Our depots retip circular saw blades, and in each one somebody still stands at a cabinet blasting flux and scale off the brazed teeth by hand. I'd like us to build our own automatic blasting machine for saw blades. It should load and unload itself, clean and reuse its grit, and come with its own dust collector. We'd make 60 a year. Blades are 100 to 400 mm across, 1 to 3 mm thick and up to 3 kg. Most have a 30 mm bore, and the largest is 50. I need 2,000 blades in an eight-hour shift, and the operator must be able to walk away for a quarter of an hour. Two blades stuck together must never go through as one.

The tightest depot gives us 3.8 m of width and 3 m of depth with the doors shut, under a 3 m ceiling even with any lid up. Keep it all under 2 tonnes empty. There's 380 V three-phase with neutral, 3.7 kW for this machine, and air at 8 bar on a G1 connection. We use 36 or 46 mesh grit. The dust has to stay out of the room, and nothing may be able to trap a hand while a door is open. Depot people do the upkeep with hand tools, so worn parts must come out without stripping the machine.

Aim for €30,000 each in parts and labour. A sheet-metal and welding shop with a small machine room will build it. They can't machine a whole cabinet frame after welding, so expect its features to be up to 3 mm out of place. There's no money for moulds or casting patterns.

**Design reasoning**

**What a shift asks of each blade**

2,000 blades in 28,800 s allow 14.4 s each, reloading included. A quarter of an hour away needs at least 63 blades waiting. The heaviest cases are a full stack of 3 kg blades and a 400 mm blade carried at speed.

**Getting blades in and out of the grit**

1. **Closed chamber between two stacks.** Blasting in the open cabinet would put rails, screws and stacks in the grit. The blade instead drops through a 440 mm square mouth, 20 mm wider each side than the largest blade. Two shutters close over it. The stacks stand 550 mm either side of the spindle, which leaves 33 mm in plan between table and shutter cylinder bracket.

2. **A straight transfer with one head.** A six-axis arm would take a large share of €30,000 to make moves that all lie on one line. A second head would save two of the four dips, 1.4 s, which we don't need. The head runs on two size 20 rails under a steel beam. A 400 W servo gives 6 N m at a pulley that moves 150 mm a turn: 6 × 2π / 0.15 = 251 N, at 1.5 m/s. With 20 kg allowed for the moving mass, 240 N of that gives 12 m/s².

3. **Magnets beside the bore.** The inner pair spans radii 26 to 46 mm, so it clears a 50 mm bore and still grips a 100 mm blade. A larger pair adds grip from 160 mm up. All four hold a nominal 360 N. At 12 m/s² a 3 kg blade pulls sideways with 36 N. Friction at 0.15 gives 0.15 × (360 − 29) = 50 N. Thin and dirty blades will give less.

4. **Head and clamp share the spindle axis.** The head reaches 105 mm forward from its guide rods, so its arm passes under the raised clamp pad, with 24 mm over its screw heads. It then parks 212 mm to the right while the clamp comes down.

5. **Stacks on ball screws.** Each lift carries about 3.1 kN: 99 blades of 3 kg plus the table. A 100 mm air cylinder at 6 bar would lift that, with 4.2 kN after seal losses, but can't step by one blade. A 25 × 5 screw needs 3,100 × 0.005 / (2π × 0.9) = 2.7 N m, and the gearmotor gives 6.5. The screw can run back, so the motor has a brake. A sensor keeps the top blade at pickup height, and a laser gauge measures how far the stack sinks, to tell two blades from one.

**Cleaning the whole tooth ring**

6. **Turn the blade and hold the guns.** Three suction guns on one carrier face both flanks and the tips. A stepper and a 16 × 5 screw move their aim from 200 to 50 mm radius when the blade size changes. The nozzles stay more than 40 mm clear of a 400 mm blade as it comes and goes. For blades under about 180 mm they must draw back a little each cycle, because the head's crosshead dips behind the spindle, where they stand.

7. **Spindle and clamp.** The clamp presses with 483 N less 10% for seals, 434 N. At 0.15 friction and 31 mm radius this drives 2.0 N m. Bringing the largest blade to 45 rpm in 0.2 s takes 1.4 N m. The upper 6206 bearing takes the thrust, and the lower one floats. Rubber covers the seat, pad and clamp stub.

8. **Rubber, not thick steel.** The chamber's sides and front are 3 mm steel under 5 mm natural rubber. That is about 29 kg/m², against 79 for 10 mm wear plate. The slope, roof and rear wall are painted steel without a liner.

9. **Hoses that never slide through a wall.** Six antistatic hoses are held in roof glands and hang in loops to the moving guns.

**Grit back, dust out**

10. **Cyclone behind the cabinet.** On the roof, its pot, cone and barrel would reach 2,070 + 330 + 600 + 500 = 3,500 mm, through the ceiling. On its own stand the highest hose is at 2,200. The fan's 900 m³/h makes up to 32 m/s in the 100 mm suction hose. Room air drawn up through the falling grit lifts out the fines, and a sliding band over the inlet holes sets how much.

11. **Collector beside the cabinet, with a sliding door.** The gap is 363 mm. A hinged left side door would push the collector out until the machine was about 3.93 m wide, so that door slides to the rear. Four cartridges each hang on a tie rod with a hand knob. The pulse tank, 133 mm across with a 4 mm wall, sees 0.9 × 66.5 / 4 = 15 MPa in its plain wall at its 9 bar valve setting, and two to three times that beside its holes. Its end caps and welds still have to be worked out, and each tank pressure-tested.

**A frame that may be 3 mm out**

12. **One deck sets the positions.** Spindle, chamber and lifts bolt to a 15 mm laser-cut plate, drilled in a jig. Its M10 screws pass 16 mm holes, so it can shift 3 mm to centre the spindle under the clamp. The beam is dowelled at one end and slotted at the other, and the partition is shimmed. Along the beam, the servo is taught its stops.

**Making, at 60 a year**

- Frame: S235 tube, sawn, jig-drilled, welded and powder coated. Tapped tubes have walls of at least 4 mm for M4 and 5 mm for M5, so they need no inserts.
- Cabinet skins and doors: 2 mm DC01, laser cut and folded. Sheets with four flanges have notched corners, so that the flanges fold freely.
- Beam: its rail pad is ground after welding, then drilled and tapped, because the rails copy that face.
- Spindle and housing: turned C45. Both bearing seats are finished in one holding, to keep them in line.
- Carriage and head arm: laser-cut 6061, for low moving mass.
- Bought: rails, screws, motors, cylinders, valves, cartridges, controls, boron carbide nozzles and the cast wear bend. We pay for no patterns or moulds.

**Assembly and upkeep**

1. Weld and coat the frame.
2. Build hopper, spindle and lifts on the deck, lift it in from the rear over the sill and bolt it down.
3. Fit the chamber with its guns and shutters, then the clamp.
4. Slide in the beam, complete with carriage and head.
5. Fit the partition, air units and the devices in the control bay. Cables run in overhead trays and an energy chain. Then hang the doors.
6. Set up the cyclone, connect its dust hose and set down the collector.

For upkeep, a hatch with four knobs opens the chamber to sieves, nozzles and liners. Nozzle nuts turn by hand.

**Check against the brief**

- 2,000 a shift: to be tested. Dips 2.8 s, transfer 2.4, clamp and shutters 1.9 without overlap, blast and blow-off 4.9. That makes 12.0 s, or about 13 s for small blades with the guns' retreat, and leaves at least 2 minutes for each of 20 reloads. The blade turns 3.7 times in those 4.9 s, blow-off included. Whether that cleans the teeth, and whether 99 blades can be taken out and 99 put in during one reload, needs a trial.
- Quarter of an hour unattended: met. 99 blades of 3 mm last 20 minutes at that rate.
- Two blades as one: to be tested, above all at 1 mm.
- Blade range: met for diameter and weight. The magnets' grip on 1 mm blades is to be tested. Bores other than 30 mm: missed. The model has only the 30 mm set. For each other bore up to 50 mm, an adapter and posts have to be worked out, and for small ones another fixing, since the M8 head is 13 mm across.
- Space: met. 3.42 m wide of 3.8, 2.58 m deep of 3, 2.20 m high, and 2.54 m with the lid up, under a 3 m ceiling.
- Under 2 t: met at 1,530 kg. The first machine may weigh 10% more, which still passes.
- 3.7 kW: ratings add up to 2.2 + 0.37 + 0.36 + 0.4 + 0.24 = 3.57 kW. The motors' figures are shaft power, so with all of them at full load the mains draw would pass 3.7 kW. The control program, which isn't in the model yet, must therefore run only one of spindle, transfer and lifts at a time beside the fan. The moves shown with the model don't keep to this. At about 85% efficiency for the fan motor and 70% for the rest, that draws 2.2 / 0.85 + (0.4 + 0.24) / 0.7 = 3.5 kW, and the lifts can step while clamp and shutters move, so the cycle gets no longer. The draw in a real cycle is to be tested.
- 8 bar on G1: met. The inlet is G1, and its shut-off valve takes 10 bar. The three 4 mm jets use about 3 m³/min of free air while blasting, so each depot must check its compressor.
- 36 or 46 mesh grit: the air wash is to be tested. Opened too far, it would carry off good 46 mesh.
- Dust: to be tested. The guns blow only with the fan running and suction in the chamber.
- Hands: eight guard switches cut every motor except the enclosed fan, and vent the air lines to the cylinders and guns; check valves keep head and clamp from sinking. Stopping times are to be tested. The switches don't lock the doors, so if a hand can reach a part that still moves, locking ones must replace them.
- Upkeep with hand tools: met for nozzles, sieves and filters. The liners are glued, so changing them through the hatch is to be tested.
- €30,000: not costed. Parts and shop hours at 60 a year have to be priced before release. One head, one servo, air cylinders and the absence of moulds and patterns serve it.
- 3 mm frame error: missed. The deck can follow the clamp or the beam, not both. The shutters leave only 0.5 mm round the clamp's stub, which a welded frame that may be 3 mm out can't hold between clamp plate and beam ledges. On a 1 mm blade the clamp has just 3 mm of stroke in hand, which a 3 mm error in height would use up. Before the frame is released for building, an adjustable seat for the clamp plate, which the model doesn't have, has to be worked out. Sideways and in height, it must take up the errors of plate, ledges and deck together. The side and rear panels' 6.5 mm holes give their M5 screws only 0.75 mm of play, so wider ones with washers must be drawn.
- Weak spot: the chamber's front slope is only 38°, so grit may lie there and need brushing down. This stays open: a steeper slope or an air jet to sweep it must be worked out, and a liner that can be changed, since the slope is welded in.

design.py (build123d, millimetres) builds the pieces and their assembly, and ends with product, the parts list, where each made piece names the folder of its shop programs. Its other words: bodies: what moves as one, the first standing still; joins: how the copies of a body hold; joints: a tree, each at 0 in the pose drawn; stops: copies that meet at the end of a range; loops: pins that close a linkage; couples: gears, screws, belts and cables; cables: drawn only; order: each copy with the way it comes from, and how far; show: about six seconds of the product at work; slings: cloth or cord fast to two bodies; yearly: how many are made in a year; spec: the ratings, loads, sizes and flows of such a product; drives: what moves each axis; tools: tool points with their payload. Part 1 of 8:

FILE: design.py
"""Automatic saw-blade blasting machine with loading arm, grit reclaimer and dust collector."""

import functools
import itertools
import math
from collections import defaultdict
from contextlib import contextmanager

from build123d import *


X, Y, Z = Vector(1, 0, 0), Vector(0, 1, 0), Vector(0, 0, 1)
ADD, CUT = Mode.ADD, Mode.SUBTRACT
SIDES = (-1, 1)

S235, DC01, C45, ALU = "mild steel S235", "steel DC01", "steel C45", "aluminium 6061-T6"
WHITE, GREY, RED = "#d9d8d3 paint", "#9aa3b0 paint", "#d3201c paint"
ZINC, BLACK, BRIGHT = "zinc steel", "blackened steel", "bright steel"

PITCH = {3: 0.5, 4: 0.7, 5: 0.8, 6: 1, 8: 1.25, 10: 1.5, 12: 1.75}  # ISO 261 coarse
CLEAR = {3: 3.4, 4: 4.5, 5: 5.5, 6: 6.6, 8: 9, 10: 11, 12: 13.5}  # ISO 273 medium
G14, G12, G34, G1 = (13.16, 1.337), (20.96, 1.814), (26.44, 1.814), (33.25, 2.309)  # ISO 228: diameter, pitch
SKIN, PLATE = 2, 3  # the two sheet thicknesses
SLIP, BEARING_FIT, DOWEL_D, KEY_LENGTH = 0.02, 0.01, 8, 20  # play in reamed holes, grip of bearing seats
KEYS = {5: (5, 3), 6: (6, 3.6), 8: (7, 4)}  # DIN 6885: by a key's width, its height and its depth in the shaft


def pairs(a, b):
    return [(i * a, j * b) for i in SIDES for j in SIDES]


def ring(radius, count, start=0):
    return [(radius * math.cos(a), radius * math.sin(a)) for a in (math.radians(start + 360 * k / count) for k in range(count))]


def row(pitch, count, middle=0):
    return [middle + pitch * (k - (count - 1) / 2) for k in range(count)]


# Frame
WIDTH, TOP_Z, LID_HEIGHT = 1830, 2040, 30
DEPTH = 1600
TUBE, FOOT = 60, 5
TUBE_WALL, M4_WALL, M5_WALL = 3, 4, 5  # a tapped tube's wall is as thick as its screws
HALF, INNER, POST_X = WIDTH / 2, WIDTH / 2 - TUBE, (WIDTH - TUBE) / 2
RAIL_Z, SILL_Z, SILL_HEIGHT, LINTEL_Z = 145, 780, 80, 1690  # undersides of the rails
HEADER_Z, HEADER_FLANGE, PANEL_FLANGE = LINTEL_Z + TUBE, 50, 25
JAMB_Y, LID_DEPTH, ROOF_INSET, FLOOR_Z = 940, 500, 6, 151
BEARER_X, BEARER_Y, DECK_BOLT_Y = (-820, -300, 300, 820), 25, (330, 880, 1450)
BEARER_HOLES, DECK_WASHER = (16, 32), (25, 10.5, 4)  # the deck's screws may stand 3 off in the welded frame
REAR_RAIL_Z = (RAIL_Z + TUBE / 2, SILL_Z + TUBE / 2, TOP_Z - TUBE / 2)
REAR_SCREW_X, REAR_SCREW_Z = (150, 400, 640), (300, 680, 1060, 1480, 1900)
SERVICE_X, SERVICE_Z, GRIT_HOSE_Z = 765, 300, 1360  # glands and hoses in the rear panels
PANEL_HOLE, PANEL_GAP, PANEL_RECESS, STRIP, STRIP_SCREWS = 6.5, 2, 8, (1460, 25, 6), row(340, 5)
PARTITION_Y, PARTITION_SCREW_Z, PARTITION_GAP = 960, (930, 1270, 1620), 3  # the gap to each jamb is shimmed

# Doors
DOOR_WIDTH, DOOR_GAP, DOOR_Z, DOOR_CREASE, DOOR_TOP, DOOR_LIP = 866, 4, 848, 1175, 1707, 37
WINDOW_BULGE, WINDOW_BROW, SIDE_BULGE, SIDE_BROW, SEAL = 120, 22, 65, 18, 3  # how far crease and top edge stand proud
OPENING, OPENING_RADIUS, OPENING_PITCH, OPENING_COUNT, WINDOW_RISE = (92, 110), 20, (119, 139), (6, 3), 265
FOAM = 4.5  # the door seals, squeezed to SEAL
GLAZING, GLAZING_BAR, SIGHT, PANE, GASKET, SQUEEZE = (772, 472), (20, 10), (700, 400), (730, 430, 6.8), 2, 0.4
GLAZING_SCREWS = [(x, y) for x in row(376, 3) for y in row(226, 3) if x or y]
LOWER_DOOR_Z, LOWER_GAP, LOWER_DEPTH, MULLION = (208, 777), 3, 20, (40, 8)
TAB, TAB_Z, TONGUE_T, LOWER_SWITCH_Y = (20, 8, 60), 620, 6, TUBE / 2 + LOWER_DEPTH + SEAL
LOCK_GRIP = LOWER_DEPTH + MULLION[1] + 0.5  # from the door's face to the tongue
HINGE_LENGTH, HINGE_LEAF, HINGE_RADIUS, HINGE_T, HINGE_HOLE, HINGE_PITCH = 70, 30, 5, 2, 18, 22
SIDE_DOOR_Y = JAMB_Y - HINGE_HOLE - HINGE_RADIUS - DOOR_WIDTH / 2  # the right one is hinged at the rear
DOOR_SLIDE, DOOR_BAR, DOOR_STOP, PILE = 650, 35, (15, 30, 24), 4  # the left one slides to the rear, since the collector stands beside it
DOOR_RAIL, DOOR_RAIL_HOLES, DOOR_BLOCK, DOOR_BLOCK_SCREWS = (840, 15), row(60, 14), (62, 34, 28), pairs(13, 13)  # size 15
DOOR_BLOCK_Y, SLIDE_PLATE = (767, 865), (190, 210, 10)  # the blocks stand behind the way of the blades
UPPER_HINGE_Z, LOWER_HINGE_Z = (983, 1441), (295, 692)
UPPER_HINGE_X, LOWER_HINGE_X = DOOR_GAP / 2 + DOOR_WIDTH + HINGE_RADIUS, INNER - LOWER_GAP / 2
STILE, STILE_TOP = 20, 1500  # bars behind the hinges
HANDLE_CENTRES, HANDLE_HEIGHT, HANDLE_OVAL, HANDLE_Z, HANDLE_INSET, SIDE_HANDLE_INSET, LID_HANDLE_Y = 192, 56, (18, 28), 1028, 53, 75, 90
CATCH_INSET, CATCH_SCREWS, CATCH_HEIGHT = 100, 24, 20
SLIDE_SWITCH = (SIDE_DOOR_Y + DOOR_WIDTH / 2 - SKIN - SEAL - TUBE / 2, 920)  # y and z; inside the sliding door, it looks at the rear cheek
SLIDE_PORT_Y, SLIDE_PORT = 830, 20  # its leads pass the slide plate here
LID_SWITCH = (660, SKIN + 1 + SEAL + TUBE / 2)  # looks at the lid's front rim
LID_HINGE_X, LID_AXIS = row(780, 3), (LID_DEPTH + ROOF_INSET / 2, TOP_Z + LID_HEIGHT + HINGE_RADIUS)
STRUT_LUG, STRUT_REACH = (30, 5, 40), 15  # leg, wall and length of the angle that holds a gas spring's pin, and the pin's height over its foot
STRUT_X, STRUT_PINS = INNER, ((350, TOP_Z + LID_HEIGHT - SKIN - STRUT_REACH), (230, HEADER_Z + STRUT_REACH))  # the lugs' inner faces; y and z on lid and frame
STRUT_LENGTH, STRUT_STROKE, STRUT_D, STRUT_ROD, STRUT_NECK, STRUT_PIN = 485, 200, 18, 8, 20, (8, 12)
LOCK_X, LOCK_Z, LOCK_SIZE, LOCK_SCREWS = 60, 520, (32, 110), (-30, -75)
REAR_DOOR_Z, REAR_DOOR_DEPTH, REAR_HINGE_Z, REAR_LOCK = (REAR_RAIL_Z[1] + TUBE / 2 + LOWER_GAP, TOP_Z - TUBE - LOWER_GAP), 18, (1050, 1770), (-40, 1400)  # seen from behind
REAR_SWITCH_Y, SLOT_GUARD_Z = TUBE / 2 + REAR_DOOR_DEPTH + SEAL, (707, SILL_Z)

# Header
SCREEN_Z, SCREEN, SCREEN_CUT, SCREEN_SCREWS = 1879, (234, 168), (192, 138), (107, 76)
BUTTON_Z, BUTTON_X, BUTTON_HOLE, SIDE_STOP_Y = 1862, row(104, 3, 366), 22.5, 160  # IEC 60947-5-1 holes

# Stations: raw stack, spindle, finished stack
BLADE_D, BLADE_T, BLADE_BORE, BLADE_TEETH, STACKED = 400, 3, 30, 60, {-1: 6, 1: 3}
STATION, SPINDLE_Y, SEAT_Z, LARGEST_BORE = 550, 470, 1110, 50
PICK_Z = SEAT_Z + BLADE_T
DECK, DECK_T = (850, 65, 1535), 15  # half width, front, rear
DECK_WAY, DECK_CABLE = ((335, 790), (1090, 1490)), (390, 1150)  # openings behind the partition, and where cables rise in them
DECK_TOP = SILL_Z + DECK_T
ROD_D, BUSH_D, BUSH_LENGTH, BUSH_FLANGE, BUSH_SCREWS = 20, 32, 80, (54, 8), ring(21.5, 4, 45)  # LMF20L bushes
BUFFER, SENSOR_THREAD, SENSOR_LENGTH, SENSOR_GAP, WIPER_D = 50, (12, 1), 70, 2, 28

# Transfer
PARKED = 212  # the head at rest, clear of the clamp
OVERRUN, LIMIT_TRIP, FLAG, FLAG_Y = 20, 4, (40, 20, 6), 86  # buffers and limit switches lie so far past each stack
BEAM_Y, PAD_Z, PAD_T, BEAM, BEAM_WALL, LEDGE, LEDGE_BOLTS, STOP_T = 720, 1745, 11.8, (1540, 120, 80), 4, (50, 160, 12), (28, 55), 10
RAIL_SPREAD, RAIL_LENGTH, RAIL_HOLES, RAIL_HEIGHT, BLOCK_X, BLOCK_HEIGHT, BLOCK_SCREWS = 50, 1420, row(60, 24), 17.5, 80, 30, (18, 16)  # size 20
CARRIAGE_T, CARRIAGE_HALF, CARRIAGE_WINGS, CARRIAGE_WAY, BOX_SCREWS = 15, 120, (140, 240), 45, (60, 20)  # cables and hoses go down behind the guide rods
MAST_AT, HEAD_BOX_X, COUNTERBORE = -112, 165, (10, 5)  # on the carriage
CARRIAGE_Z = PAD_Z - BLOCK_HEIGHT - CARRIAGE_T
PULLEY_TEETH, BELT_PITCH, BELT_WIDTH, BELT_T, PULLEY_D, PULLEY_LENGTH = 30, 5, 15, 2.4, 46.6, 28  # HTD 5M
PULLEY_X, PULLEY_Y, BELT_Z, BELT_CLAMP_SCREWS = (-660, 665), 139, PAD_Z - 19, [(-28, 127), (28, 127)]
IDLER_STUD = 25  # through the rail pad's slot, a thick washer and the nut
STOP_FACES = [side * (STATION + OVERRUN + CARRIAGE_HALF + BUFFER) for side in SIDES]
LIMIT_X = STATION + FLAG[0] / 2 + LIMIT_TRIP
TRANSFER_SENSORS = [(x, FLAG_Y) for x in (-LIMIT_X, PARKED - FLAG[0] / 2, LIMIT_X)]  # limit, home, limit
TRANSFER_SENSOR_Z, FLAG_SCREWS, SLOT_PLAY = CARRIAGE_Z + CARRIAGE_T + FLAG[2] + SENSOR_GAP, [(x, FLAG_Y) for x in row(20, 2)], 8
STOP_LEG, STOP_SCREWS, REDUCER_SCREWS = 60, [(40, -15), (40, 15)], ring(35, 4, 45)
CHAIN, CHAIN_RADIUS, CHAIN_SLACK, CHAIN_TAB, CHAIN_SCREWS = (57, 25), 55, 60, 30, [(0, -6), (0, 6)]  # energy chain on the beam
CHAIN_Z, MAST_T, MAST_SCREWS = PAD_Z + PAD_T + BEAM[2], 6, [(-12, -24), (12, -24)]
LOOP_Z = CHAIN_Z + 2 * CHAIN_RADIUS  # underside of the chain's upper run

# Pickup head and clamp
ROD_SPREAD, BELLOWS_D, BELLOWS_FOLDS, HEAD_TOP, PUSH_JOINT, PUSH_D = 60, 54, 26, 1300, (46, 39), 40
HEAD_STROKE, HEAD_REACH, CLAMP_STROKE, ARM_T = 150, 105, 200, 8
OVERTRAVEL, HEAD_OVERTRAVEL = 5, 9  # stroke that is left when the clamp or the head lands, so that the air presses on the thinnest blade too
LIFT_LINE = SPINDLE_Y + HEAD_REACH - BEAM_Y
CROSSHEAD, MAGNET_HEIGHT, INNER_MAGNET, OUTER_MAGNET, OUTER_MAGNETS = (184, 44), 15, 20, 35, [(x, 0) for x in row(120, 2)]  # the outer pair grips blades from 160
INNER_MAGNETS, CUSHION, ROD_SOCKET = [(0, y) for y in row(72, 2)], 3, 10  # the inner pair grips the smallest blade, and passes the largest bore
HEAD_SENSOR, HEAD_SENSOR_D = (28, -24), 18  # between two magnets
FACE_Z = PICK_Z + HEAD_STROKE - HEAD_OVERTRAVEL
ARM_Z = FACE_Z + MAGNET_HEIGHT + CUSHION
CYL_SIDE, CYL_DEAD, CYL_SCREWS, CYL_SHOULDER = 47, 94, pairs(16.25, 16.25), 26  # ISO 15552 size 32
ROD_THREAD, ROD_NUT = (10, 1.25), 5  # its rod's thread, and the height of the ISO 4035 nut
AIR_BAR, SEAL_LOSS = 6, 0.1  # at the valves, and the share of a cylinder's force that its seals take
PUSH_TOP = CARRIAGE_Z - CYL_DEAD - HEAD_STROKE - CYL_SHOULDER - ROD_NUT
CLAMP_RISER, STUB_D, STUB_GUARD, SLEEVE_LENGTH = 40, 25, 35, 38  # the piston rod stays above the shutters, and only the rubber-clad stub passes them
CLAMP_TOP, CLAMP_ARM_END = HEADER_Z + CLAMP_RISER, SPINDLE_Y - 40
STUB_TOP = CLAMP_TOP - CYL_DEAD - CLAMP_STROKE - CYL_SHOULDER - ROD_NUT
CLAMP_Z, CLAMP_D, CLAMP_HEIGHT, CLAMP_FACE, CLAMP_CAP_SCREWS = PICK_Z + CLAMP_STROKE - OVERTRAVEL, 70, 44, 5, ring(20, 3)

# Spindle, heights from the housing's foot
HOUSING_Z, HOUSING_LENGTH, HOUSING_D, HOUSING_BORE, HOUSING_SPIGOT, HOUSING_SCREWS = SILL_Z + 3, 257, 100, 56, 72, ring(43, 4, 45)
BEARING, UPPER_BEARING, COLLAR_D, HUB_D, SPACER, SEAT_HEIGHT = (30, 62, 16), 227, 35, 20, 18, 48  # 6206
LOWER_SEAT = BEARING[2] + 1  # the lower bearing floats; the upper one carries the clamp's thrust
SEAT_FOOT = SEAT_Z - SEAT_HEIGHT - HOUSING_Z
SPINDLE_KEYS, SPINDLE_BELT = (-SPACER - PULLEY_LENGTH / 2, SEAT_FOOT + 16), 175
DRIVE_SPACER, DRIVE_PLATE_T, GEAR_SCREWS = 65, 10, ring(45, 4)
DRIVE_BOLTS = [(-66, -62), (-66, 62), (66, 62), (20, -85)]  # beside the gearmotor, where a key reaches them from below
SKIRT_D, SKIRT_TOP, SHROUD_LENGTH, STANDPIPE, STANDPIPE_TOP = 128, 4, 120, (114.3, 3), 1000
SKIRT_FOOT, SHROUD_BORE, SHROUD_NECK = -32, 121, 15  # the shroud is stretched over the skirt, and closes to its own bore below it

# Blast chamber
CHAMBER_HALF, CHAMBER_Y, CHAMBER_TOP, CHAMBER_ROOF, BULKHEAD, MOUTH = 240, (230, 1040), 1229, 6, 8, 220
CHAMBER_SCREW_X, CHAMBER_SCREW_Y, LINER, SLOPE_TOP, BLOW_OFF_Z, BLOW_OFF_TILT = 264, row(240, 4), 5, 1060, 1135, 15
SIDE_HATCH, SIDE_HATCH_AT, SIDE_HATCH_LAP, SIDE_HATCH_STUDS, SUCTION_TAP = (290, 300), (745, 980), (32, 18), pairs(163, 60), (-190, 1180)
HOPPER_Y, HOPPER_TOP, HOPPER_BOTTOM, HOPPER_HEIGHT, HOPPER_FLANGE = 800, 430, 110, 380, (255, 6)
HOPPER_SCREWS, SLOPE_FOOT, SIEVE, SIEVE_Y = [(x, y) for x in row(240, 3) for y in row(240, 3) if x or y], 565, (464, 233, 30), (686, 921)
OUTLET, BEND_WALL, BEND_SCREWS = (180, 8), 8, pairs(70, 30)
HOPPER_Z = SILL_Z - PLATE - HOPPER_FLANGE[1]
SUCTION_D, HOSE_D, HOSE_BORE, FEED_BORE, TAIL = 100, 19, 13, 19, 24  # the guns' hoses, the one that feeds their valve, and the length of a barbed tail
GLAND, GLAND_Y, GLAND_X = (32, 1.5), 1015, row(48, 3, 168)  # in the chamber's roof, for the lowest gun first: grit on the left, air on the right
SLACK_X, SLACK_Z, SLACK_RADIUS = row(38, 3, 178), row(30, 3, 930), 65  # the loops in which those hoses hang
HOSE_PORT, DUCT_PORT, WAY_PORT = 28, 114, 60  # holes for grommets
SUCTION_Z = HOPPER_Z - HOPPER_HEIGHT - OUTLET[1] - SUCTION_D
SHUTTER_STROKE, SHUTTER_DEPTH, SHUTTER_RISE, LUG_Y, BRIDGE_Y, LUG_T, COUPLER = 225, 232, 3, 50, 205, 10, 30
GUIDE_X, GROOVE, GUIDED_PLAY, FREE_PLAY, RUNNER, SEAM_LAP = (236, 248, 265), 4.5, 0.5, 3, (8, 10), 8  # a guide's lips, groove floor and back
SHUTTER_RAM, RAM_FACE, GUIDE_HALF, GUIDE_HEIGHT, GUIDE_SCREW_X, GUIDE_SCREW_Y = (290, 1205), -12, 462, 11, 256, row(175, 6)
ROOF_TOP = CHAMBER_TOP + CHAMBER_ROOF

# Guns and their carrier
AIM, GUN_TRAVEL, GUNS = 300, 250, ((30, 60), (0, 75), (-30, 60))  # retreated aim radius; each gun's slant and stand-off
GUN_Z = SEAT_Z + BLADE_T / 2
GUN_D, GUN_SEAT, GUN_PORT, GUN_GRIP, GUN_END, NOSE_THREAD, JET_THREAD = 40, 32, 60, 88, 100, (30, 1.5), (18, 1.5)  # from the nozzle's tip
CLAMP_REACH, MAST_X = 35, 100
CARRIER_Z, CARRIER_Y, CARRIER_T, CARRIER_SPREAD, YOKE_T, GUN_BUFFERS = 940, 880, 20, 70, 12, 33
WALL_BACK = CHAMBER_Y[1] + BULKHEAD
YOKE_Y = WALL_BACK + BUFFER + GUN_TRAVEL
STAND_Y, STAND_SCREWS, GUN_SENSOR = YOKE_Y + YOKE_T + BUFFER, [(-48, 50), (48, 50)], (-52, 22)
GUN_SUPPORT, GUN_SUPPORT_SCREWS, GUN_TAIL, GUN_TAIL_SCREWS, GUN_NUT_SCREWS = 10, ring(22, 4, 45), (7, 8), ring(21, 4, 45), ring(19, 4, 45)  # FK12, FF12 and SFU1605
STEPPER_SCREWS, STANDOFF = pairs(23.57, 23.57), 55  # NEMA 23

# Stack lifts
TABLE, LIFT_SPREAD, LIFT_YOKE, LIFT_ROD, LIFT_BUFFER_Y, TOP_BUFFER = (410, 12), 130, (40, 20), 423, 70, 85  # the table runs from 810 to 1130
LIFT_TRIPS = (4, 10)  # the limit switches trip so far before the lower and the upper buffers
LIFT_BASE_Z, LIFT_BASE_T, HANGER_X, HANGER_T, HANGER_SCREWS = 290, 15, 55, 5, pairs(92, 45)
LIFT_SUPPORT, LIFT_END, LIFT_SUPPORT_SCREWS, LIFT_NUT_SCREWS = 22, (9, 11), ring(31, 4, 45), ring(25.5, 4, 45)  # FK17, FF17 and SFU2505
LIFT_FLOOR = LIFT_BASE_Z + LIFT_BASE_T
POST_TOP = PICK_Z + 15

# Partition, services and control bay
WALL_MIDDLE, BAND, BAND_Z = 57, (1150, 60, 40), 1475  # the trunking; gauges, sensors and brackets stand evenly about its middle
GAUGE, GAUGE_Z, GAUGE_EAR, GAUGE_LENS, GAUGE_TILT = (95, 125, 62), 1441, (22, 66, 18), (30, 52), 45  # an ear's reach, foot and height; the lenses' size and height
SWIVEL_X, SWIVEL_Z, SWIVEL_D, SWIVEL_TILT = 585, 1320, 36, 7
BRACKET_X, BRACKET_TOP, BRACKET_ARM, BRACKET_LEG, BRACKET_T = 522, 1277, (80, 20), 16, 10
EYE_X, EYE_PORT, BRACKET_FOOT = 550, 36, 44
EYES = [(WALL_MIDDLE + side * EYE_X, PICK_Z) for side in SIDES]  # each is turned to the left, and looks along the top of its stack
BRACKET_SCREWS = [(BRACKET_X + BRACKET_LEG / 2, z) for z in (BRACKET_TOP - BRACKET_ARM[1] / 2, PICK_Z + BRACKET_FOOT)]  # from behind
SWIVELS = [(WALL_MIDDLE + side * SWIVEL_X, SWIVEL_Z) for side in SIDES]  # each looks down at a blade that is carried over its stack
GAUGE_X = [WALL_MIDDLE + side * (BAND[0] + GAUGE[0]) / 2 for side in SIDES]
GAUGE_SPOT = 35  # each gauge looks so far behind its stack's axis, between the largest bore and the smallest blade's teeth
BLOW_AT, BLOW_BLOCK, BLOW_BORE_Z, BLOW_NOSE, BLOW_TURN = (-95, 730, 1280), (60, 32, 50), 33, (18, 46), 40  # the blow-off head's feed, and its height in the block
BLOW_THREAD, BLOW_BORES, BLOW_TEST_X, BLOW_NUT = 10, (22, 28), -6, (17, 5)  # length of its threads, depth of its feed and nozzle bores
LAMP_Z, LAMP_SCREWS, BAND_SCREWS, PARTITION_WAYS = 1655, 280, row(350, 4), [(side * 330, 1195) for side in SIDES]
COIL_X, COIL_SCREWS = 745, 30
BLOW_GUN_AT = (COIL_X, TUBE + 40, 1160)
ISLAND, SUCTION_SWITCH, BLAST_VALVE, UNIT_SCREWS, SENSOR_BOX = (500, 1560), (-480, 1000), (GLAND_X[1], 1570), (25, 20), (470, 1380)
ISLAND_VALVES, ISLAND_HALF = row(26, 6), 88  # clamp, two shutters, blow-off nozzle, blow-off head and pickup head
AIR_Z, SHUT_OFF_Y, ISOLATOR = 1250, 1450, (1450, 1550)  # outside, on the right wall
SHUT_OFF_HALF, SET_HALF, DUMP_HALF, MAIN_PORT, NIPPLE = 35, 42, 45, 44, 10  # half lengths of the air units, their ports' distance from the wall, and the nipples between them
FILTER_Y = SHUT_OFF_Y - SHUT_OFF_HALF - NIPPLE - SET_HALF
DUMP_Y = FILTER_Y - SET_HALF - NIPPLE - DUMP_HALF
BLAST_SET_Y = DUMP_Y - DUMP_HALF - NIPPLE - SET_HALF
REAR_PORT, ISOLATOR_GLANDS = (32, 14), row(84, 2)  # their hoses and cables leave through the wall
TRAY, TRAY_X, TRAY_Z, TRAY_WINDOWS, TRAY_TIES, TIE_HOLE = (90, 26), (80, 366, 735), 2010, (110, 470), row(150, 6, 565), 6  # cable trays over the work space
TRAY_HANGER, TRAY_HANGER_Y, TRAY_LAP = (770, 80, 16), 990, 20  # it carries the trays' rear ends, and the cables across to them
SILL_DUCT, SILL_DUCT_Z, SILL_DUCT_Y, SILL_NOTCH, SILL_WAY_X = (25, 1.5), 825, (100, 880), (30, 125), 825  # trunking for the door switches, behind the sills
BAY_Y, BAY_TOP, BAY_FRONT, BAY_HALF, DIN_Z, DIN_X, DIN_LENGTH = 280, SILL_Z - TUBE - PLATE, TUBE + SKIN, INNER - 5, (560, 330), -430, 700
BAY_COVER, BAY_COVER_AT, BAY_LAP, MEMBRANE_PORT = (768, 472), (430, 468), 24, 18
BAY_COVER_SCREWS = [(x, z) for x in row(248, 4) for z in row(224, 3) if z or abs(x) > 248]
ENTRY_Z, ENTRY_T, ENTRY_COLUMNS, ENTRY_TIERS, ENTRY_SCREWS = 205, 6, row(20, 8), row(20, 3), pairs(90, 30)  # cable entry plates
DIN_GAP, DIN_SCREWS, BOARD, BOARD_SCREWS, BOARD_AT = 15, row(220, 4), (100, 80, 1.6), pairs(45, 35), (200, 330)
BOARD_PLUGS = [(-42, 18), (-42, -14), (42, 18), (42, -14)]  # supply, commands, and the inner and the outer pair of magnets
DRIVE_X, DRIVE_Z, DRIVE_SCREWS = (200, 380, 560), 560, (12, 78)
EARTH_BLOCK, EARTH_Z, MAIN_EARTH_X, BAY_EARTH_X, DOOR_EARTH_X, DOOR_EARTH_Z = (50, 12), 290, 110, 830, 815, 500

# Reclaimer, on its own stand behind the cabinet
CYCLONE_AT, CYCLONE_D, BARREL_Z, BARREL_HEIGHT, CYCLONE_TOP, STAND, STAND_T = (-sum(REAR_SCREW_X[1:]) / 2, 2104), 400, 1360, 500, 2200, 600, 6
CONE, POT, DUCT_D, INLET, INLET_Z, METERING = (370, 140, 600), (159, 4.5, 330), 152, (260, 196, 86, 110), BARREL_Z + 425, ring(45, 3, 90)
STAY_Z, STAY_WIDTH, STAND_EARTH_Z, VORTEX_LENGTH = REAR_RAIL_Z[1] - 28, 290, 90, 200
DUCT_RADIUS, DUCT_LAP, DUCT_BEAD = 200, 40, 1.2  # the hose from the vortex tube to the collector
OUTLET_Z = CYCLONE_TOP - DUCT_D / 2 - 3 - DUCT_RADIUS  # top of the vortex tube; the bow of the hose is the highest point
WASH_LEG, WASH_HOLES, WASH_HOLE, WASH_Z, WASH_OPEN, TUNING_BAND = 80, 6, 14, POT[2] - 35, 5, (40, 0.6)  # the air wash in the pot's top
CONE_OUTLET, CONE_RADIUS, POT_Z = SUCTION_D - 4, 8, BARREL_Z - STAND_T - CONE[2] - SKIN - PLATE - POT[2]
FLANGE_T, LID_D, LID_SCREWS, FLOOR_D, FLOOR_T, FLOOR_SCREWS, SIGHT_Z = 6, 460, ring(215, 8), 215, 12, ring(95, 6), 90  # cyclone lid and pot floor come off
POT_FOOT = POT_Z - FLANGE_T - GASKET + SQUEEZE - FLOOR_T

# Dust collector, from the middle of its front
COLLECTOR_AT, BOX_WIDTH, BOX_HEIGHT, BOX_DEPTH = (-1778, 250), 1000, 1550, 1200
FACE_X, ARCH, SIDE_ARCH, ARCH_HEIGHT, ARCH_RADIUS = -32, 658, 860, 143, 45  # door, cover and arch stand left of the middle
FILTER_DOOR, FILTER_DOOR_Z, FILTER_DOOR_DEPTH, DOOR_LAP, FILTER_HINGE_Z, FILTER_HANDLE = (688, 846), 654, 28, 25, (355, 953), (-288, 656)
COVER, COVER_Z, COVER_SCREWS = (700, 218), 1406, [(x, z) for x in row(135, 6) for z in (-97, 97)] + [(-337.5, 0), (337.5, 0)]
TOGGLE_X, TOGGLE_SCREWS, TOGGLE_GRIP = -432, pairs(18, 17), (-62, 45)
ARM_PIVOT, HANDLE_PIVOT, LINK_PIVOT, LINK, LINK_SHUT, LINK_SWING = (20, 30), (16, 52), (-22, 20), 17, 38, 85  # shut, the link lies 2 degrees past the line to the handle's pivot
TANK_D, TANK_LENGTH, TANK_Y, TANK_Z, TANK_CAP, SADDLE_X, SADDLE = 133, 770, 670, 1722, 18, 258, (45, 640, 1020)
TANK_PLUG, TANK_PLUG_X, PIPE_COLLAR = (42, 8), -110, (62, 22, 60)
TANK_WALL, SADDLE_T, DOWNPIPE_BORE, DRAIN_X, SOCKET = 4, 4, 20.5, 196, (20, 14)
DOOR_FRAME, FILTER_FOAM = (25, 2, 4), 6  # tube, its wall, and its inset in the filter door; the seal is squeezed to 4
VALVE_X, VALVE_Y, VALVE_Z, PIPE_D, PIPE_WALL, TIMER_AT = 222, 450, 1694, 26.9, 2.6, (95, 1420)
BOX_FLOOR, TUBE_SHEET_Z, FAN_WALL_Y, BLOWPIPE_Z, BLOWPIPE = 257, 1180, 745, 1275, 30
CARTRIDGE, CARTRIDGE_PORT, CARTRIDGE_FLANGE, CARTRIDGE_Y, HANGER_BAR, TIE_ROD = (325, 660), 210, (380, 350, 12), (192, 552), (250, 16), 730
SEAL_WASHER, KNOB_HEIGHT = (30, 8.2, 3), 25
PULSE_NOZZLE, PULSE_SPREAD, VENTURI = (14, 2, 15), 28, 120  # two nozzles a cartridge, one on each side of its hanger bar
DUST_BAFFLE, DAMPER_Y, CHUTE, CHUTE_LAP = (180, 80, 400), BOX_DEPTH + 60, 313, (10, 5)  # the chutes end so far inside and above the drawer's rim
FAN_Z, IMPELLER_D, PILLAR, PILLARS, FAN_PLATE_T, FAN_SCREWS = 1295, 420, 110, pairs(185, 135), 8, ring(57.5, 4, 45)  # IEC 90 B14
HATCH, HATCH_SCREWS, DUST_INLET, DRAWER = (460, 436), [(x, z) for x in row(245, 3) for z in row(232, 3) if x or z], (0, 800), (600, 100, 700)
AIR_SET_AT, ROOF_GROMMET, FAN_GLAND_X, COVER_LAP, BOX_EARTH = (560, 1350), (-400, VALVE_Y), 330, 28, (210, 1300)


# ---------------------------------------------------------------- Features

pieces, threads = {}, []


def piece(name, **facts):
    """Enters a make_ function in the parts list, with the threads that it cuts."""
    def enter(make):
        @functools.cache
        def build():
            threads.clear()
            part = make()
            part.label = name
            pieces[name] = facts | ({"threads": list(threads)} if threads else {})
            return part
        return build
    return enter


def made(name, material, finish):
    return piece(name, folder=name.lower().replace(" ", "_"), material=material, finish=finish)


def bought(name, sold_as, material, finish, grams, **more):
    return piece(name, bought=sold_as, material=material, finish=finish, grams=grams, **more)


def facing(point, way=Z, x=None):
    """The place at a point whose z axis looks the given way."""
    return Plane(point, x_dir=x or (Y if abs(way.X) > 0.9 else X - way * way.X), z_dir=way).location


def level(points, z, about=(0, 0)):
    return [(about[0] + x, about[1] + y, z) for x, y in points]


def upright(points, y, about=(0, 0)):
    return [(about[0] + x, y, about[1] + z) for x, z in points]


def span(half, middle=0):
    return middle - half, middle + half


def block(x, y, z, mode=ADD, radius=0, along=Axis.Z):
    """A box between three pairs of limits; radius rounds its edges along one axis."""
    sizes, corner = [abs(b - a) for a, b in (x, y, z)], [min(limits) for limits in (x, y, z)]
    box = Solid.make_box(*sizes, Plane(corner))
    add(box.fillet(radius, box.edges().filter_by(along)) if radius else box, mode=mode)


def boss(d, points, way, length, mode=ADD):
    with Locations(*[facing(p, way) for p in points]):
        Cylinder(d / 2, length, align=(Align.CENTER, Align.CENTER, Align.MIN), mode=mode)


def hole(d, points, way, depth):
    boss(d, points, way, depth, CUT)


def hexagon(flats, point, way, length, mode=ADD):
    with BuildSketch(Plane(facing(point, way))) as section:
        RegularPolygon(flats / 2, 6, major_radius=False)
    extrude(section.sketch, length, mode=mode)


def thread(size, points, way, length, male):
    d, pitch = size if isinstance(size, tuple) else (size, PITCH[size])
    threads.extend({"male": male, "d": d, "pitch": pitch, "from": list(Vector(p)), "to": list(Vector(p) + way * length)} for p in points)
    return d, pitch


def tapped(size, points, way, depth, blind=False):
    """Tapped holes; a blind one is drilled three pitches deeper and ends in the drill's point."""
    d, pitch = thread(size, points, way, depth, male=False)
    hole(d, points, way, depth)
    if blind:
        core, floor = d - pitch, depth + 3 * pitch
        hole(core, points, way, floor)
        with Locations(*[facing(Vector(p) + way * floor, way) for p in points]):
            Cone(core / 2, 0, 0.3 * core, align=(Align.CENTER, Align.CENTER, Align.MIN), mode=CUT)


def slots(length, width, points, depth):
    """Slots along x, up from z = 0."""
    with BuildSketch() as holes:
        with Locations(*points):
            SlotOverall(length, width)
    extrude(holes.sketch, depth, mode=CUT)


def stud(size, points, way, length):
    boss(thread(size, points, way, length, male=True)[0], points, way, length)


def countersunk(d, points, way, depth):
    """Holes for ISO 10642 heads."""
    with Locations(*[facing(p, -way) for p in points]):
        CounterSinkHole(CLEAR[d] / 2, 1.12 * d, depth, counter_sink_angle=90)


def turned(profile, mode=ADD):
    """Revolves (radius, z) corners about z."""
    with BuildSketch(Plane.XZ) as section:
        Polygon(*profile, align=None)
    revolve(section.sketch, Axis.Z, mode=mode)


def outline(plane, corners, radius=0):
    """A flat shape through corners, rounded by one radius or by one for each corner."""
    radii = radius if isinstance(radius, list) else [radius] * len(corners)
    with BuildSketch() as shape:
        Polygon(*corners, align=None)
        for corner, r in zip(corners, radii):
            if r:
                fillet(shape.vertices().sort_by_distance((*corner, 0))[0], r)
    face = shape.face()
    return plane * (face if face.normal_at().Z > 0 else -face)


def folded(plane, corners, t, radius=None):
    """The section of a bent sheet: one face runs through the corners, and the metal lies to its left."""
    points, r = [Vector(*c) for c in corners], radius or t
    ways = [(b - a).normalized() for a, b in zip(points, points[1:])]
    lefts = [Z.cross(w) for w in ways]
    mitres = [lefts[0], *((a + b) / (1 + a.dot(b)) for a, b in zip(lefts, lefts[1:])), lefts[-1]]
    inward = [a.cross(b).Z > 0 for a, b in zip(ways, ways[1:])]
    near, far = [0, *(r + t * i for i in inward), 0], [0, *(r + t * (not i) for i in inward), 0]
    back = [p + m * t for p, m in zip(points, mitres)]
    return outline(plane, [(p.X, p.Y) for p in points + back[::-1]], near + far[::-1])


def tray(length, width, depth, t=SKIN):
    """A sheet on z = 0 with four flanges folded up, notched at the corners."""
    for plane, across, along in ((Plane.XZ, length, width), (Plane.YZ, width, length)):
        section = folded(plane, [(-across / 2, depth), (-across / 2, 0), (across / 2, 0), (across / 2, depth)], t)
        extrude(section, along / 2 - 2 * t, both=True)


def square_tube(way, length, width=TUBE, height=TUBE, wall=TUBE_WALL):
    """Hollow section, from the origin the given way."""
    # Its corners are drawn tighter than EN 10219 rolls them
    with BuildSketch(Plane(facing((0, 0, 0), way))) as section:
        RectangleRounded(width, height, wall + 1)
        RectangleRounded(width - 2 * wall, height - 2 * wall, 1, mode=CUT)
    extrude(section.sketch, length)


def pipe(d, wall, length):
    turned([(d / 2 - wall, 0), (d / 2, 0), (d / 2, length), (d / 2 - wall, length)])


def hose_tail(points, way, bore=HOSE_BORE):
    """Hollow tails with two barbs, for a hose of this bore."""
    boss(bore, points, way, TAIL - 5)
    with Locations(*[facing(Vector(p) + way * (TAIL - k), way) for p in points for k in (10, 5)]):
        Cone(bore / 2 + 0.7, bore / 2 - 0.5, 5, align=(Align.CENTER, Align.CENTER, Align.MIN))
    hole(bore - 4, points, way, TAIL)


def half_funnel(facets, top, bottom, height, t=PLATE):
    """Half of a faceted funnel that hangs from z = 0; top and bottom are inside sizes across flats."""
    turn, apex = 360 / facets, Vector(0, 0, -height * top / (top - bottom))
    mouth = Vector(top / 2, 0, 0)
    down = (apex - mouth).normalized()
    out = down.cross(Y)
    beside = out.rotate(Axis.Z, turn)
    crease = (apex - mouth - Y * top / 2 * math.tan(math.radians(turn / 2))).normalized()
    angle = out.get_angle(beside)
    setback = (beside - out * beside.dot(out)).normalized() * -t * math.tan(math.radians(angle / 2))
    edge = [apex + crease * (z - setback.Z - apex.Z) / crease.Z + setback for z in (0, -height - out.Z * t)]
    half = Face(Wire.make_polygon([Vector(edge[0].X, 0, edge[0].Z), *edge, Vector(edge[1].X, 0, edge[1].Z)]))
    foot = edge[1] - crease  # the bend ends 1 short, or its corner would stand proud
    side = Face(Wire.make_polygon([edge[0], foot, foot + out * t, edge[0] + out * t]))
    flat, bend = Solid.extrude(half, out * t), Solid.revolve(side, angle, Axis(edge[0] - out * t, -crease))
    for k in range(facets // 2):
        add([shape.rotate(Axis.Z, turn * k) for shape in (flat, bend, flat.mirror(Plane.XZ).rotate(Axis.Z, turn))])


# ---------------------------------------------------------------- Standard parts

CAP, BUTTON, SUNK = ("Cap screw", "ISO4762"), ("Button screw", "ISO7380"), ("Countersunk screw", "ISO10642")
CAP_HEAD = {3: 5.5, 4: 7, 5: 8.5, 6: 10, 8: 13, 10: 16}
BUTTON_HEAD = {3: 5.7, 4: 7.6, 5: 9.5, 6: 10.5, 8: 14}
KEY_FLATS = {3: 2.5, 4: 3, 5: 4, 6: 5, 8: 6, 10: 8}
NUT = {5: (8, 4.7), 6: (10, 5.2), 8: (13, 6.8), 10: (16, 8.4)}  # ISO 4032: across flats, height


@functools.cache
def make_screw(kind, d, length):
    @piece(f"{kind[0]} M{d}x{length}", bought=f"{kind[1]} M{d}x{length}")
    def make():
        r, cap, dome = d / 2, CAP_HEAD[d] / 2, BUTTON_HEAD.get(d, 0) / 2
        head = {CAP: [(r, 0), (cap, 0), (cap, 0.9 * d), (0.9 * cap, d), (0, d)],
                BUTTON: [(r, 0), (dome, 0), (dome, 0.1 * d), (0.8 * dome, 0.35 * d), (0.45 * dome, 0.55 * d), (0, 0.55 * d)],
                SUNK: [(r, -0.62 * d), (1.12 * d, 0), (0, 0)]}[kind]
        with BuildPart() as part:
            turned([(0, -length), (r, -length), *head])
            hexagon(KEY_FLATS[d] if kind == CAP else 0.6 * d, (0, 0, head[-1][1]), -Z, 0.4 * d, CUT)
        return part.part
    return make()


@functools.cache
def make_nut(d):
    @piece(f"Nut M{d}", bought=f"ISO4032 M{d}")
    def make():
        with BuildPart() as part:
            hexagon(NUT[d][0], (0, 0, 0), Z, NUT[d][1])
            Hole(d / 2)
        return part.part
    return make()


RIVET_NUT = {4: (6, 8.2, 4.5), 5: (7, 9.8, 5.5), 6: (9, 11.2, 6.5)}  # hole, length once set, threaded length
RIVET_HEAD = (13, 1.5)  # of the M6


def rivet_nut(d, head=None):
    # Drawn without a flush head's lip, and without the collar that folds behind the sheet
    body, length, threaded = RIVET_NUT[d]
    with BuildPart() as part:
        boss(body, [(0, 0, 0)], -Z, length)
        if head:
            boss(head[0], [(0, 0, 0)], Z, head[1])
        hole(d + 0.6, [(0, 0, threaded - length)], Z, length)
        tapped(d, [(0, 0, threaded - length)], -Z, threaded)
    return part.part


@bought("Rivet nut M4", "blind rivet nut M4, knurled, flush head, sheet 0.5-3, steel", "steel", ZINC, 1)
def make_rivet_nut_m4():
    return rivet_nut(4)


@bought("Rivet nut M5", "blind rivet nut M5, knurled, flush head, sheet 0.5-3, steel", "steel", ZINC, 1.4)
def make_rivet_nut_m5():
    return rivet_nut(5)


@bought("Rivet nut M6", "knurled steel rivet nut M6 with a 13 x 1.5 head, as set in 3 mm sheet", "steel", ZINC, 4)
def make_rivet_nut_m6():
    return rivet_nut(6, RIVET_HEAD)


@piece("Rod nut", bought="ISO4035 M10x1.25")
def make_rod_nut():
    with BuildPart() as part:
        hexagon(NUT[10][0], (0, 0, 0), Z, ROD_NUT)
        Hole(ROD_THREAD[0] / 2)
    return part.part


# ---------------------------------------------------------------- Fitting: places, bodies, joins and steps

places, room, bodies = defaultdict(list), {}, defaultdict(list, frame=[])
joins, joints, stops, loops, couples, drives, tools, slings, cables, order = ([] for _ in range(10))
now = {"frame": Location(), "body": "frame", "steps": order}


def point_of(point):
    return [round(v, 3) for v in (now["frame"] * Pos(point)).position]


def way_of(way):
    return [round(v, 5) for v in (now["frame"] * Pos(way)).position - now["frame"].position]


def step(names, way, travel, path):
    move = {"path": [way_of(leg) for leg in path]} if path else {"from": way_of(way), "travel": travel}
    now["steps"].append({"put": list(names), **move})


@contextmanager
def within(frame=None, body=None, group=None, way=Z, travel=100, path=None):
    """What is put inside has this frame and body; a group is built on the bench and then brought in."""
    before = dict(now)
    now.update(frame=before["frame"] * (frame or Location()), body=body or before["body"], steps=[] if group else before["steps"])
    yield
    steps, now["steps"] = now["steps"], before["steps"]
    if group:
        now["steps"].append({"group": group, "steps": steps})
        step([f"@{group}"], way, travel, path)
    now.update(before)


def abuts(a, b):
    low, high = zip(room[a][0], room[b][0]), zip(room[a][1], room[b][1])
    shared = sorted(min(h) - max(l) for l, h in zip(low, high))
    return shared[0] > -0.6 and shared[1] > 1


def put(part, *spots, way=Z, travel=60, path=None, body=None, along=False, in_place=None, **joined):
    """Places copies in one step (along: in the step before), joined to those of the named copies that they abut."""
    names = []
    for spot in spots or [Location()]:
        place = now["frame"] * (spot if isinstance(spot, Location) else Pos(spot))
        places[part.label].append(place)
        name = f"{part.label}-{len(places[part.label])}"
        box = part.bounding_box(optimal=False)
        corners = [tuple((place * Pos(x, y, z)).position) for x in (box.min.X, box.max.X) for y in (box.min.Y, box.max.Y) for z in (box.min.Z, box.max.Z)]
        room[name] = [[limit(values) for values in zip(*corners)] for limit in (min, max)]
        bodies[body or now["body"]].append(name)
        joins.extend([name, other, how] for how, others in joined.items() for other in others if abuts(name, other))
        names.append(name)
    if along:
        now["steps"][-1]["put"] += names
    elif in_place:
        now["steps"].append({"put": list(names), "in_place": in_place})
    else:
        step(names, way, travel, path)
    return names


def screws(kind, d, length, points, way=Z, **more):
    """Screws whose heads bear at the points and look the given way."""
    return put(make_screw(kind, d, length), *[facing(p, way) for p in points], way=way, travel=length + 2, **more)


def nuts(d, points, way, travel=20, **more):
    return put(make_nut(d), *[facing(p, way) for p in points], way=way, travel=travel, **more)


def rivet_nuts(d, points, way, sheet):
    put({4: make_rivet_nut_m4, 5: make_rivet_nut_m5, 6: make_rivet_nut_m6}[d](), *[facing(p, way) for p in points], way=way, travel=15, crimp=[sheet])


def joint(name, kind, on, at, axis, reach=None, **more):
    joints.append({"name": name, "type": kind, "on": on, "moves": name, "at": point_of(at), "axis": way_of(axis), **({"range": list(reach)} if reach else {}), **more})


def stop(name, at, a, b):
    stops.append({"joint": name, "at": at, "between": [a, b]})


# ---------------------------------------------------------------- Frame and skin

def hinge_rows(heights):
    return [z for height in heights for z in row(HINGE_PITCH, 3, height)]


def front_post(side):
    with BuildPart() as part:
        square_tube(Z, TOP_Z - FOOT, wall=M5_WALL)
        for axis, heights in ((LOWER_HINGE_X, LOWER_HINGE_Z), (UPPER_HINGE_X, UPPER_HINGE_Z)):
            tapped(5, [(side * (axis + HINGE_HOLE - POST_X), -TUBE / 2, z - FOOT) for z in hinge_rows(heights)], Y, M5_WALL)
    return part.part


@made("Left post", S235, WHITE)
def make_left_post():
    return front_post(-1)


@made("Right post", S235, WHITE)
def make_right_post():
    return front_post(1)


def rear_screws(side):
    """On the right, the panel ends under the rear door."""
    spots = [(POST_X, z) for z in REAR_SCREW_Z] + [(x, z) for x in REAR_SCREW_X for z in REAR_RAIL_Z]
    return [(side * x, z) for x, z in spots if side < 0 or z < REAR_DOOR_Z[0]]


def rear_post(side):
    square_tube(Z, TOP_Z - FOOT, wall=M5_WALL)
    tapped(5, [(0, TUBE / 2, z - FOOT) for x, z in rear_screws(side) if x == side * POST_X], -Y, M5_WALL)


@made("Rear post", S235, WHITE)
def make_rear_post():
    with BuildPart() as part:
        rear_post(-1)
    return part.part


@made("Hinge post", S235, WHITE)
def make_hinge_post():
    with BuildPart() as part:
        rear_post(1)
        tapped(5, [(LOWER_HINGE_X + HINGE_HOLE - POST_X, TUBE / 2, z - FOOT) for z in hinge_rows(REAR_HINGE_Z)], -Y, M5_WALL)
    return part.part

@made("Foot plate", S235, WHITE)
def make_foot_plate():
    with BuildPart() as part:
        block(span(TUBE / 2), span(TUBE / 2), (0, FOOT), radius=4)
        Hole(5)  # vents the post
    return part.part


def catch_holes(x):
    return row(CATCH_SCREWS, 2, x)


@made("Front rail", S235, WHITE)
def make_front_rail():
    with BuildPart() as part:
        square_tube(X, 2 * INNER, wall=M4_WALL)
        tapped(4, [(x, LOWER_SWITCH_Y - TUBE / 2, TUBE / 2) for side in SIDES for x in catch_holes(INNER + side * CATCH_INSET)], -Z, M4_WALL)
    return part.part


@made("Lintel", S235, WHITE)
def make_lintel():
    with BuildPart() as part:
        square_tube(X, 2 * INNER, wall=M4_WALL)
        tapped(4, [(x, TUBE / 2, 0) for x in row(COIL_SCREWS, 2, INNER + COIL_X)], -Y, M4_WALL)
    return part.part


def rear_rail(height):
    square_tube(X, 2 * INNER, wall=M5_WALL)
    tapped(5, [(INNER + x, TUBE / 2, 0) for side in SIDES for x, z in rear_screws(side) if z == height], -Y, M5_WALL)


@made("Rear rail", S235, WHITE)
def make_rear_rail():
    with BuildPart() as part:
        rear_rail(REAR_RAIL_Z[0])
    return part.part


@made("Rear sill", S235, WHITE)
def make_rear_sill():
    with BuildPart() as part:
        rear_rail(REAR_RAIL_Z[1])
        tapped(4, [(x, TUBE / 2 - REAR_SWITCH_Y, TUBE / 2) for x in catch_holes(INNER + CATCH_INSET)], -Z, M5_WALL)
    return part.part


@made("Rear lintel", S235, WHITE)
def make_rear_lintel():
    with BuildPart() as part:
        rear_rail(REAR_RAIL_Z[2])
    return part.part


@made("Side rail", S235, WHITE)
def make_side_rail():
    with BuildPart() as part:
        square_tube(Y, DEPTH - 2 * TUBE)
    return part.part


@made("Front sill", S235, WHITE)
def make_front_sill():
    with BuildPart() as part:
        square_tube(X, 2 * INNER, TUBE, SILL_HEIGHT, M4_WALL)
        tapped(4, [(x, 0, SILL_HEIGHT / 2) for side in SIDES for x in catch_holes(INNER + side * (DOOR_GAP / 2 + CATCH_INSET))], -Z, M4_WALL)
    return part.part


@made("Side sill", S235, WHITE)
def make_side_sill():
    with BuildPart() as part:
        square_tube(Y, DEPTH - 2 * TUBE, TUBE, SILL_HEIGHT, M4_WALL)
        tapped(4, [(0, y, SILL_HEIGHT / 2) for y in catch_holes(SIDE_DOOR_Y - DOOR_WIDTH / 2 + CATCH_INSET - TUBE)], -Z, M4_WALL)  # for the hinged door's switch, spare on the left
    return part.part


def jamb(hinged):
    foot = SILL_Z + SILL_HEIGHT
    with BuildPart() as part:
        square_tube(Z, LINTEL_Z - foot, wall=M5_WALL)
        if hinged:
            tapped(5, [(TUBE / 2, 0, z - foot) for z in hinge_rows(UPPER_HINGE_Z)], -X, M5_WALL)
        tapped(5, [(-TUBE / 2, 0, z - foot) for z in PARTITION_SCREW_Z], X, M5_WALL)
    return part.part


@made("Jamb", S235, WHITE)
def make_jamb():
    return jamb(False)


@made("Hinge jamb", S235, WHITE)
def make_hinge_jamb():
    return jamb(True)


def door_block_screws():
    return [(y + u, HANDLE_Z + v) for y in DOOR_BLOCK_Y for u, v in DOOR_BLOCK_SCREWS]


@made("Slide plate", S235, WHITE)
def make_slide_plate():
    """Stands in the corner of sill and jamb, and carries the sliding door and its switch."""
    (length, height, t), rear, foot = SLIDE_PLATE, JAMB_Y - TUBE / 2, SILL_Z + SILL_HEIGHT
    with BuildPart() as part:
        extrude(outline(Plane.XY, [(rear - length, foot), (rear, foot), (rear, foot + height), (rear - length, foot + height)], [0, 0, 0, 20]), t)
        hole(CLEAR[4], level(door_block_screws(), 0), Z, t)
        tapped(4, [(SLIDE_SWITCH[0], z, t) for z in catch_holes(SLIDE_SWITCH[1])], -Z, t)
        hole(SLIDE_PORT, [(SLIDE_PORT_Y, SLIDE_SWITCH[1], 0)], Z, t)
    return part.part


@made("Bearer", S235, WHITE)
def make_bearer():
    with BuildPart() as part:
        square_tube(Y, DEPTH - 2 * BEARER_Y)
        hole(BEARER_HOLES[0], [(0, y - BEARER_Y, TUBE / 2) for y in DECK_BOLT_Y], -Z, TUBE_WALL)
        hole(BEARER_HOLES[1], [(0, y - BEARER_Y, -TUBE / 2) for y in DECK_BOLT_Y], Z, TUBE_WALL)  # screws and washers pass here
    return part.part


@made("Mullion", S235, WHITE)
def make_mullion():
    with BuildPart() as part:
        block(span(MULLION[0] / 2), (0, MULLION[1]), (0, SILL_Z - RAIL_Z - TUBE))
    return part.part


@made("Slot guard", DC01, WHITE)
def make_slot_guard():
    """Shuts the slot between the control bay and the front sill, so that no arm reaches the drives."""
    half = TUBE / 2 + 0.5
    with BuildPart() as part:
        block(span(BEARER_X[-1] - half), (0, SKIN), SLOT_GUARD_Z)
        for x in BEARER_X[1:-1]:
            block(span(half, x), (0, SKIN), (SILL_Z - TUBE / 2 - half, SLOT_GUARD_Z[1]), CUT)
    return part.part


@made("Floor pan", DC01, WHITE)
def make_floor_pan():
    with BuildPart() as part:
        tray(2 * INNER, DEPTH - 2 * TUBE, PANEL_FLANGE)
    return part.part


@made("Panel strip", S235, WHITE)
def make_panel_strip():
    length, width, t = STRIP
    with BuildPart() as part:
        block(span(length / 2), span(width / 2), (-t, 0))
        tapped(5, [(x, 0, 0) for x in STRIP_SCREWS], -Z, t)
    return part.part


def side_opening(side):
    """The middle of the opening under a side sill, on the strips' faces; z looks out."""
    return facing((side * (HALF - PANEL_RECESS), DEPTH / 2, (RAIL_Z + TUBE + SILL_Z) / 2), X * side)


STRIP_ROWS = row(SILL_Z - RAIL_Z - TUBE - STRIP[1], 2)
SIDE_PANEL_SCREWS = [(x, y) for x in STRIP_SCREWS for y in STRIP_ROWS]


@made("Lower side panel", DC01, WHITE)
def make_lower_side_panel():
    """Comes off to reach the stack lift and the spindle's belt."""
    with BuildPart() as part:
        block(span(DEPTH / 2 - TUBE - PANEL_GAP), span((SILL_Z - RAIL_Z - TUBE) / 2 - PANEL_GAP), (0, SKIN), radius=3)
        hole(PANEL_HOLE, level(SIDE_PANEL_SCREWS, 0), Z, SKIN)
    return part.part


UPPER_PANEL = (JAMB_Y + TUBE / 2, DEPTH - TUBE), (SILL_Z + SILL_HEIGHT, LINTEL_Z)


def upper_panel():
    tray(*[b - a for a, b in UPPER_PANEL], PANEL_FLANGE)


@made("Upper side panel", DC01, WHITE)
def make_upper_side_panel():
    with BuildPart() as part:
        upper_panel()
    return part.part


def service_screws():
    units = [(y, AIR_Z) for y in (SHUT_OFF_Y, FILTER_Y, DUMP_Y, BLAST_SET_Y)] + [ISOLATOR]
    return [(y + u, z + v) for y, z in units for u, v in pairs(*UNIT_SCREWS)]


@made("Service panel", DC01, WHITE)
def make_service_panel():
    """The right upper side panel, which carries the main switch and the air units."""
    spots = lambda points: [(y - sum(UPPER_PANEL[0]) / 2, sum(UPPER_PANEL[1]) / 2 - z, 0) for y, z in points]
    ports = [(y, AIR_Z) for y in (FILTER_Y, DUMP_Y, BLAST_SET_Y)] + [(ISOLATOR[0], ISOLATOR[1] + z) for z in ISOLATOR_GLANDS]
    with BuildPart() as part:
        upper_panel()
        hole(CLEAR[5], spots(service_screws()), Z, SKIN)
        hole(REAR_PORT[0] + 2, spots(ports), Z, SKIN)
    return part.part


def header(length):
    """An upright sheet on y = 0 whose top and bottom edges are folded in."""
    height = TOP_Z - HEADER_Z
    extrude(folded(Plane.YZ, [(HEADER_FLANGE, height), (0, height), (0, 0), (PANEL_FLANGE, 0)], SKIN), length / 2, both=True)


@made("Control header", DC01, WHITE)
def make_control_header():
    with BuildPart() as part:
        header(2 * INNER)
        block(span(SCREEN_CUT[0] / 2), (0, SKIN), span(SCREEN_CUT[1] / 2, SCREEN_Z - HEADER_Z), CUT)
        hole(CLEAR[4], upright(pairs(*SCREEN_SCREWS), 0, (0, SCREEN_Z - HEADER_Z)), Y, SKIN)
        hole(BUTTON_HOLE, [(x, 0, BUTTON_Z - HEADER_Z) for x in BUTTON_X], Y, SKIN)
        hole(RIVET_NUT[4][0], [(x, LID_SWITCH[1], TOP_Z - HEADER_Z) for x in catch_holes(LID_SWITCH[0])], -Z, SKIN)
    return part.part


@made("Left header", DC01, WHITE)
def make_left_header():
    with BuildPart() as part:
        header(DEPTH - 2 * TUBE)
    return part.part


@made("Right header", DC01, WHITE)
def make_right_header():
    with BuildPart() as part:
        header(DEPTH - 2 * TUBE)
        hole(BUTTON_HOLE, [(SIDE_STOP_Y - DEPTH / 2, 0, BUTTON_Z - HEADER_Z)], Y, SKIN)
    return part.part


@made("Roof", DC01, WHITE)
def make_roof():
    with BuildPart() as part:
        tray(WIDTH - 2 * ROOF_INSET, DEPTH - LID_DEPTH - 2 * ROOF_INSET, LID_HEIGHT)
        hole(RIVET_NUT[5][0], [(x, (DEPTH + LID_DEPTH) / 2 - LID_AXIS[0] - HINGE_HOLE, 0) for x in hinge_rows(LID_HINGE_X)], Z, SKIN)
    return part.part


@made("Lid", DC01, WHITE)
def make_lid():
    with BuildPart() as part:
        tray(WIDTH, LID_DEPTH, LID_HEIGHT)
        hole(CLEAR[8], [(x, LID_DEPTH / 2 - LID_HANDLE_Y, 0) for x in row(HANDLE_CENTRES, 2)], Z, SKIN)
        hole(CLEAR[5], [(x, LID_DEPTH / 2 - LID_AXIS[0] + HINGE_HOLE, 0) for x in hinge_rows(LID_HINGE_X)], Z, SKIN)
    return part.part


@made("Strut lug", S235, WHITE)
def make_strut_lug():
    """Holds a gas spring's pin; two hang from the lid, and two stand on the side rails."""
    leg, t, length = STRUT_LUG
    with BuildPart() as part:
        extrude(outline(Plane.XZ, [(0, 0), (leg, 0), (leg, t), (t, t), (t, leg), (0, leg)]), length / 2, both=True)
        tapped(6, [(0, 0, STRUT_REACH)], X, t)
    return part.part


# The two carry 0.8 of the shut lid's 42 N m, balance it at 40 degrees, and hold it open with 1.5 times its weight
GAS_SPRING = "gas spring lid stay 8/18, stroke 200, 485 long, 100 N, damped, with eyes 8.1"
STRUT_TUBE, STRUT_BORE, STRUT_GUIDE = STRUT_LENGTH - STRUT_STROKE - STRUT_NECK, STRUT_D - 2, 20


def strut_eye(way):
    d, width = STRUT_PIN[0], STRUT_PIN[1] - 0.4
    boss(2 * d, [(-width / 2, 0, 0)], X, width)
    boss(11, [(0, 0, 0)], way, STRUT_NECK)
    hole(d + 0.1, [(-width / 2, 0, 0)], X, width)


@bought("Gas spring tube", GAS_SPRING, "steel", "black paint", 170)
def make_gas_spring_tube():
    r, rod, bore, end = STRUT_D / 2, STRUT_ROD / 2 + 0.03, STRUT_BORE / 2, STRUT_TUBE - STRUT_GUIDE
    with BuildPart() as part:
        strut_eye(Z)
        turned([(0, STRUT_NECK), (r - 2, STRUT_NECK), (r, STRUT_NECK + 2), (r, STRUT_TUBE), (rod, STRUT_TUBE), (rod, end), (bore, end), (bore, STRUT_NECK + 4), (0, STRUT_NECK + 4)])
    return part.part


@bought("Gas spring rod", GAS_SPRING, "steel", "chrome", 115)
def make_gas_spring_rod():
    rod, bore, piston = STRUT_ROD / 2, STRUT_BORE / 2 - 0.03, STRUT_TUBE - STRUT_GUIDE - STRUT_LENGTH
    with BuildPart() as part:
        strut_eye(-Z)
        turned([(0, -STRUT_NECK), (rod, -STRUT_NECK), (rod, piston), (bore, piston), (bore, piston - 10), (0, piston - 10)])
    return part.part


@bought("Shoulder screw", "shoulder screw ISO 7379, 8 x 12, M6", "steel", BLACK, 12)
def make_shoulder_screw():
    d, length = STRUT_PIN
    with BuildPart() as part:
        turned([(0, 0), (d / 2 - 0.01, 0), (d / 2 - 0.01, length), (6.5, length), (6.5, length + 5.5), (0, length + 5.5)])
        stud(6, [(0, 0, 0)], -Z, 11)
        hexagon(4, (0, 0, length + 5.5), -Z, 3.3, CUT)
    return part.part


TRAY_END, TRAY_HANGER_X = TRAY_HANGER_Y - TRAY_HANGER[1] / 2 + TRAY_LAP, (TRAY_X[0] + TRAY_X[-1]) / 2
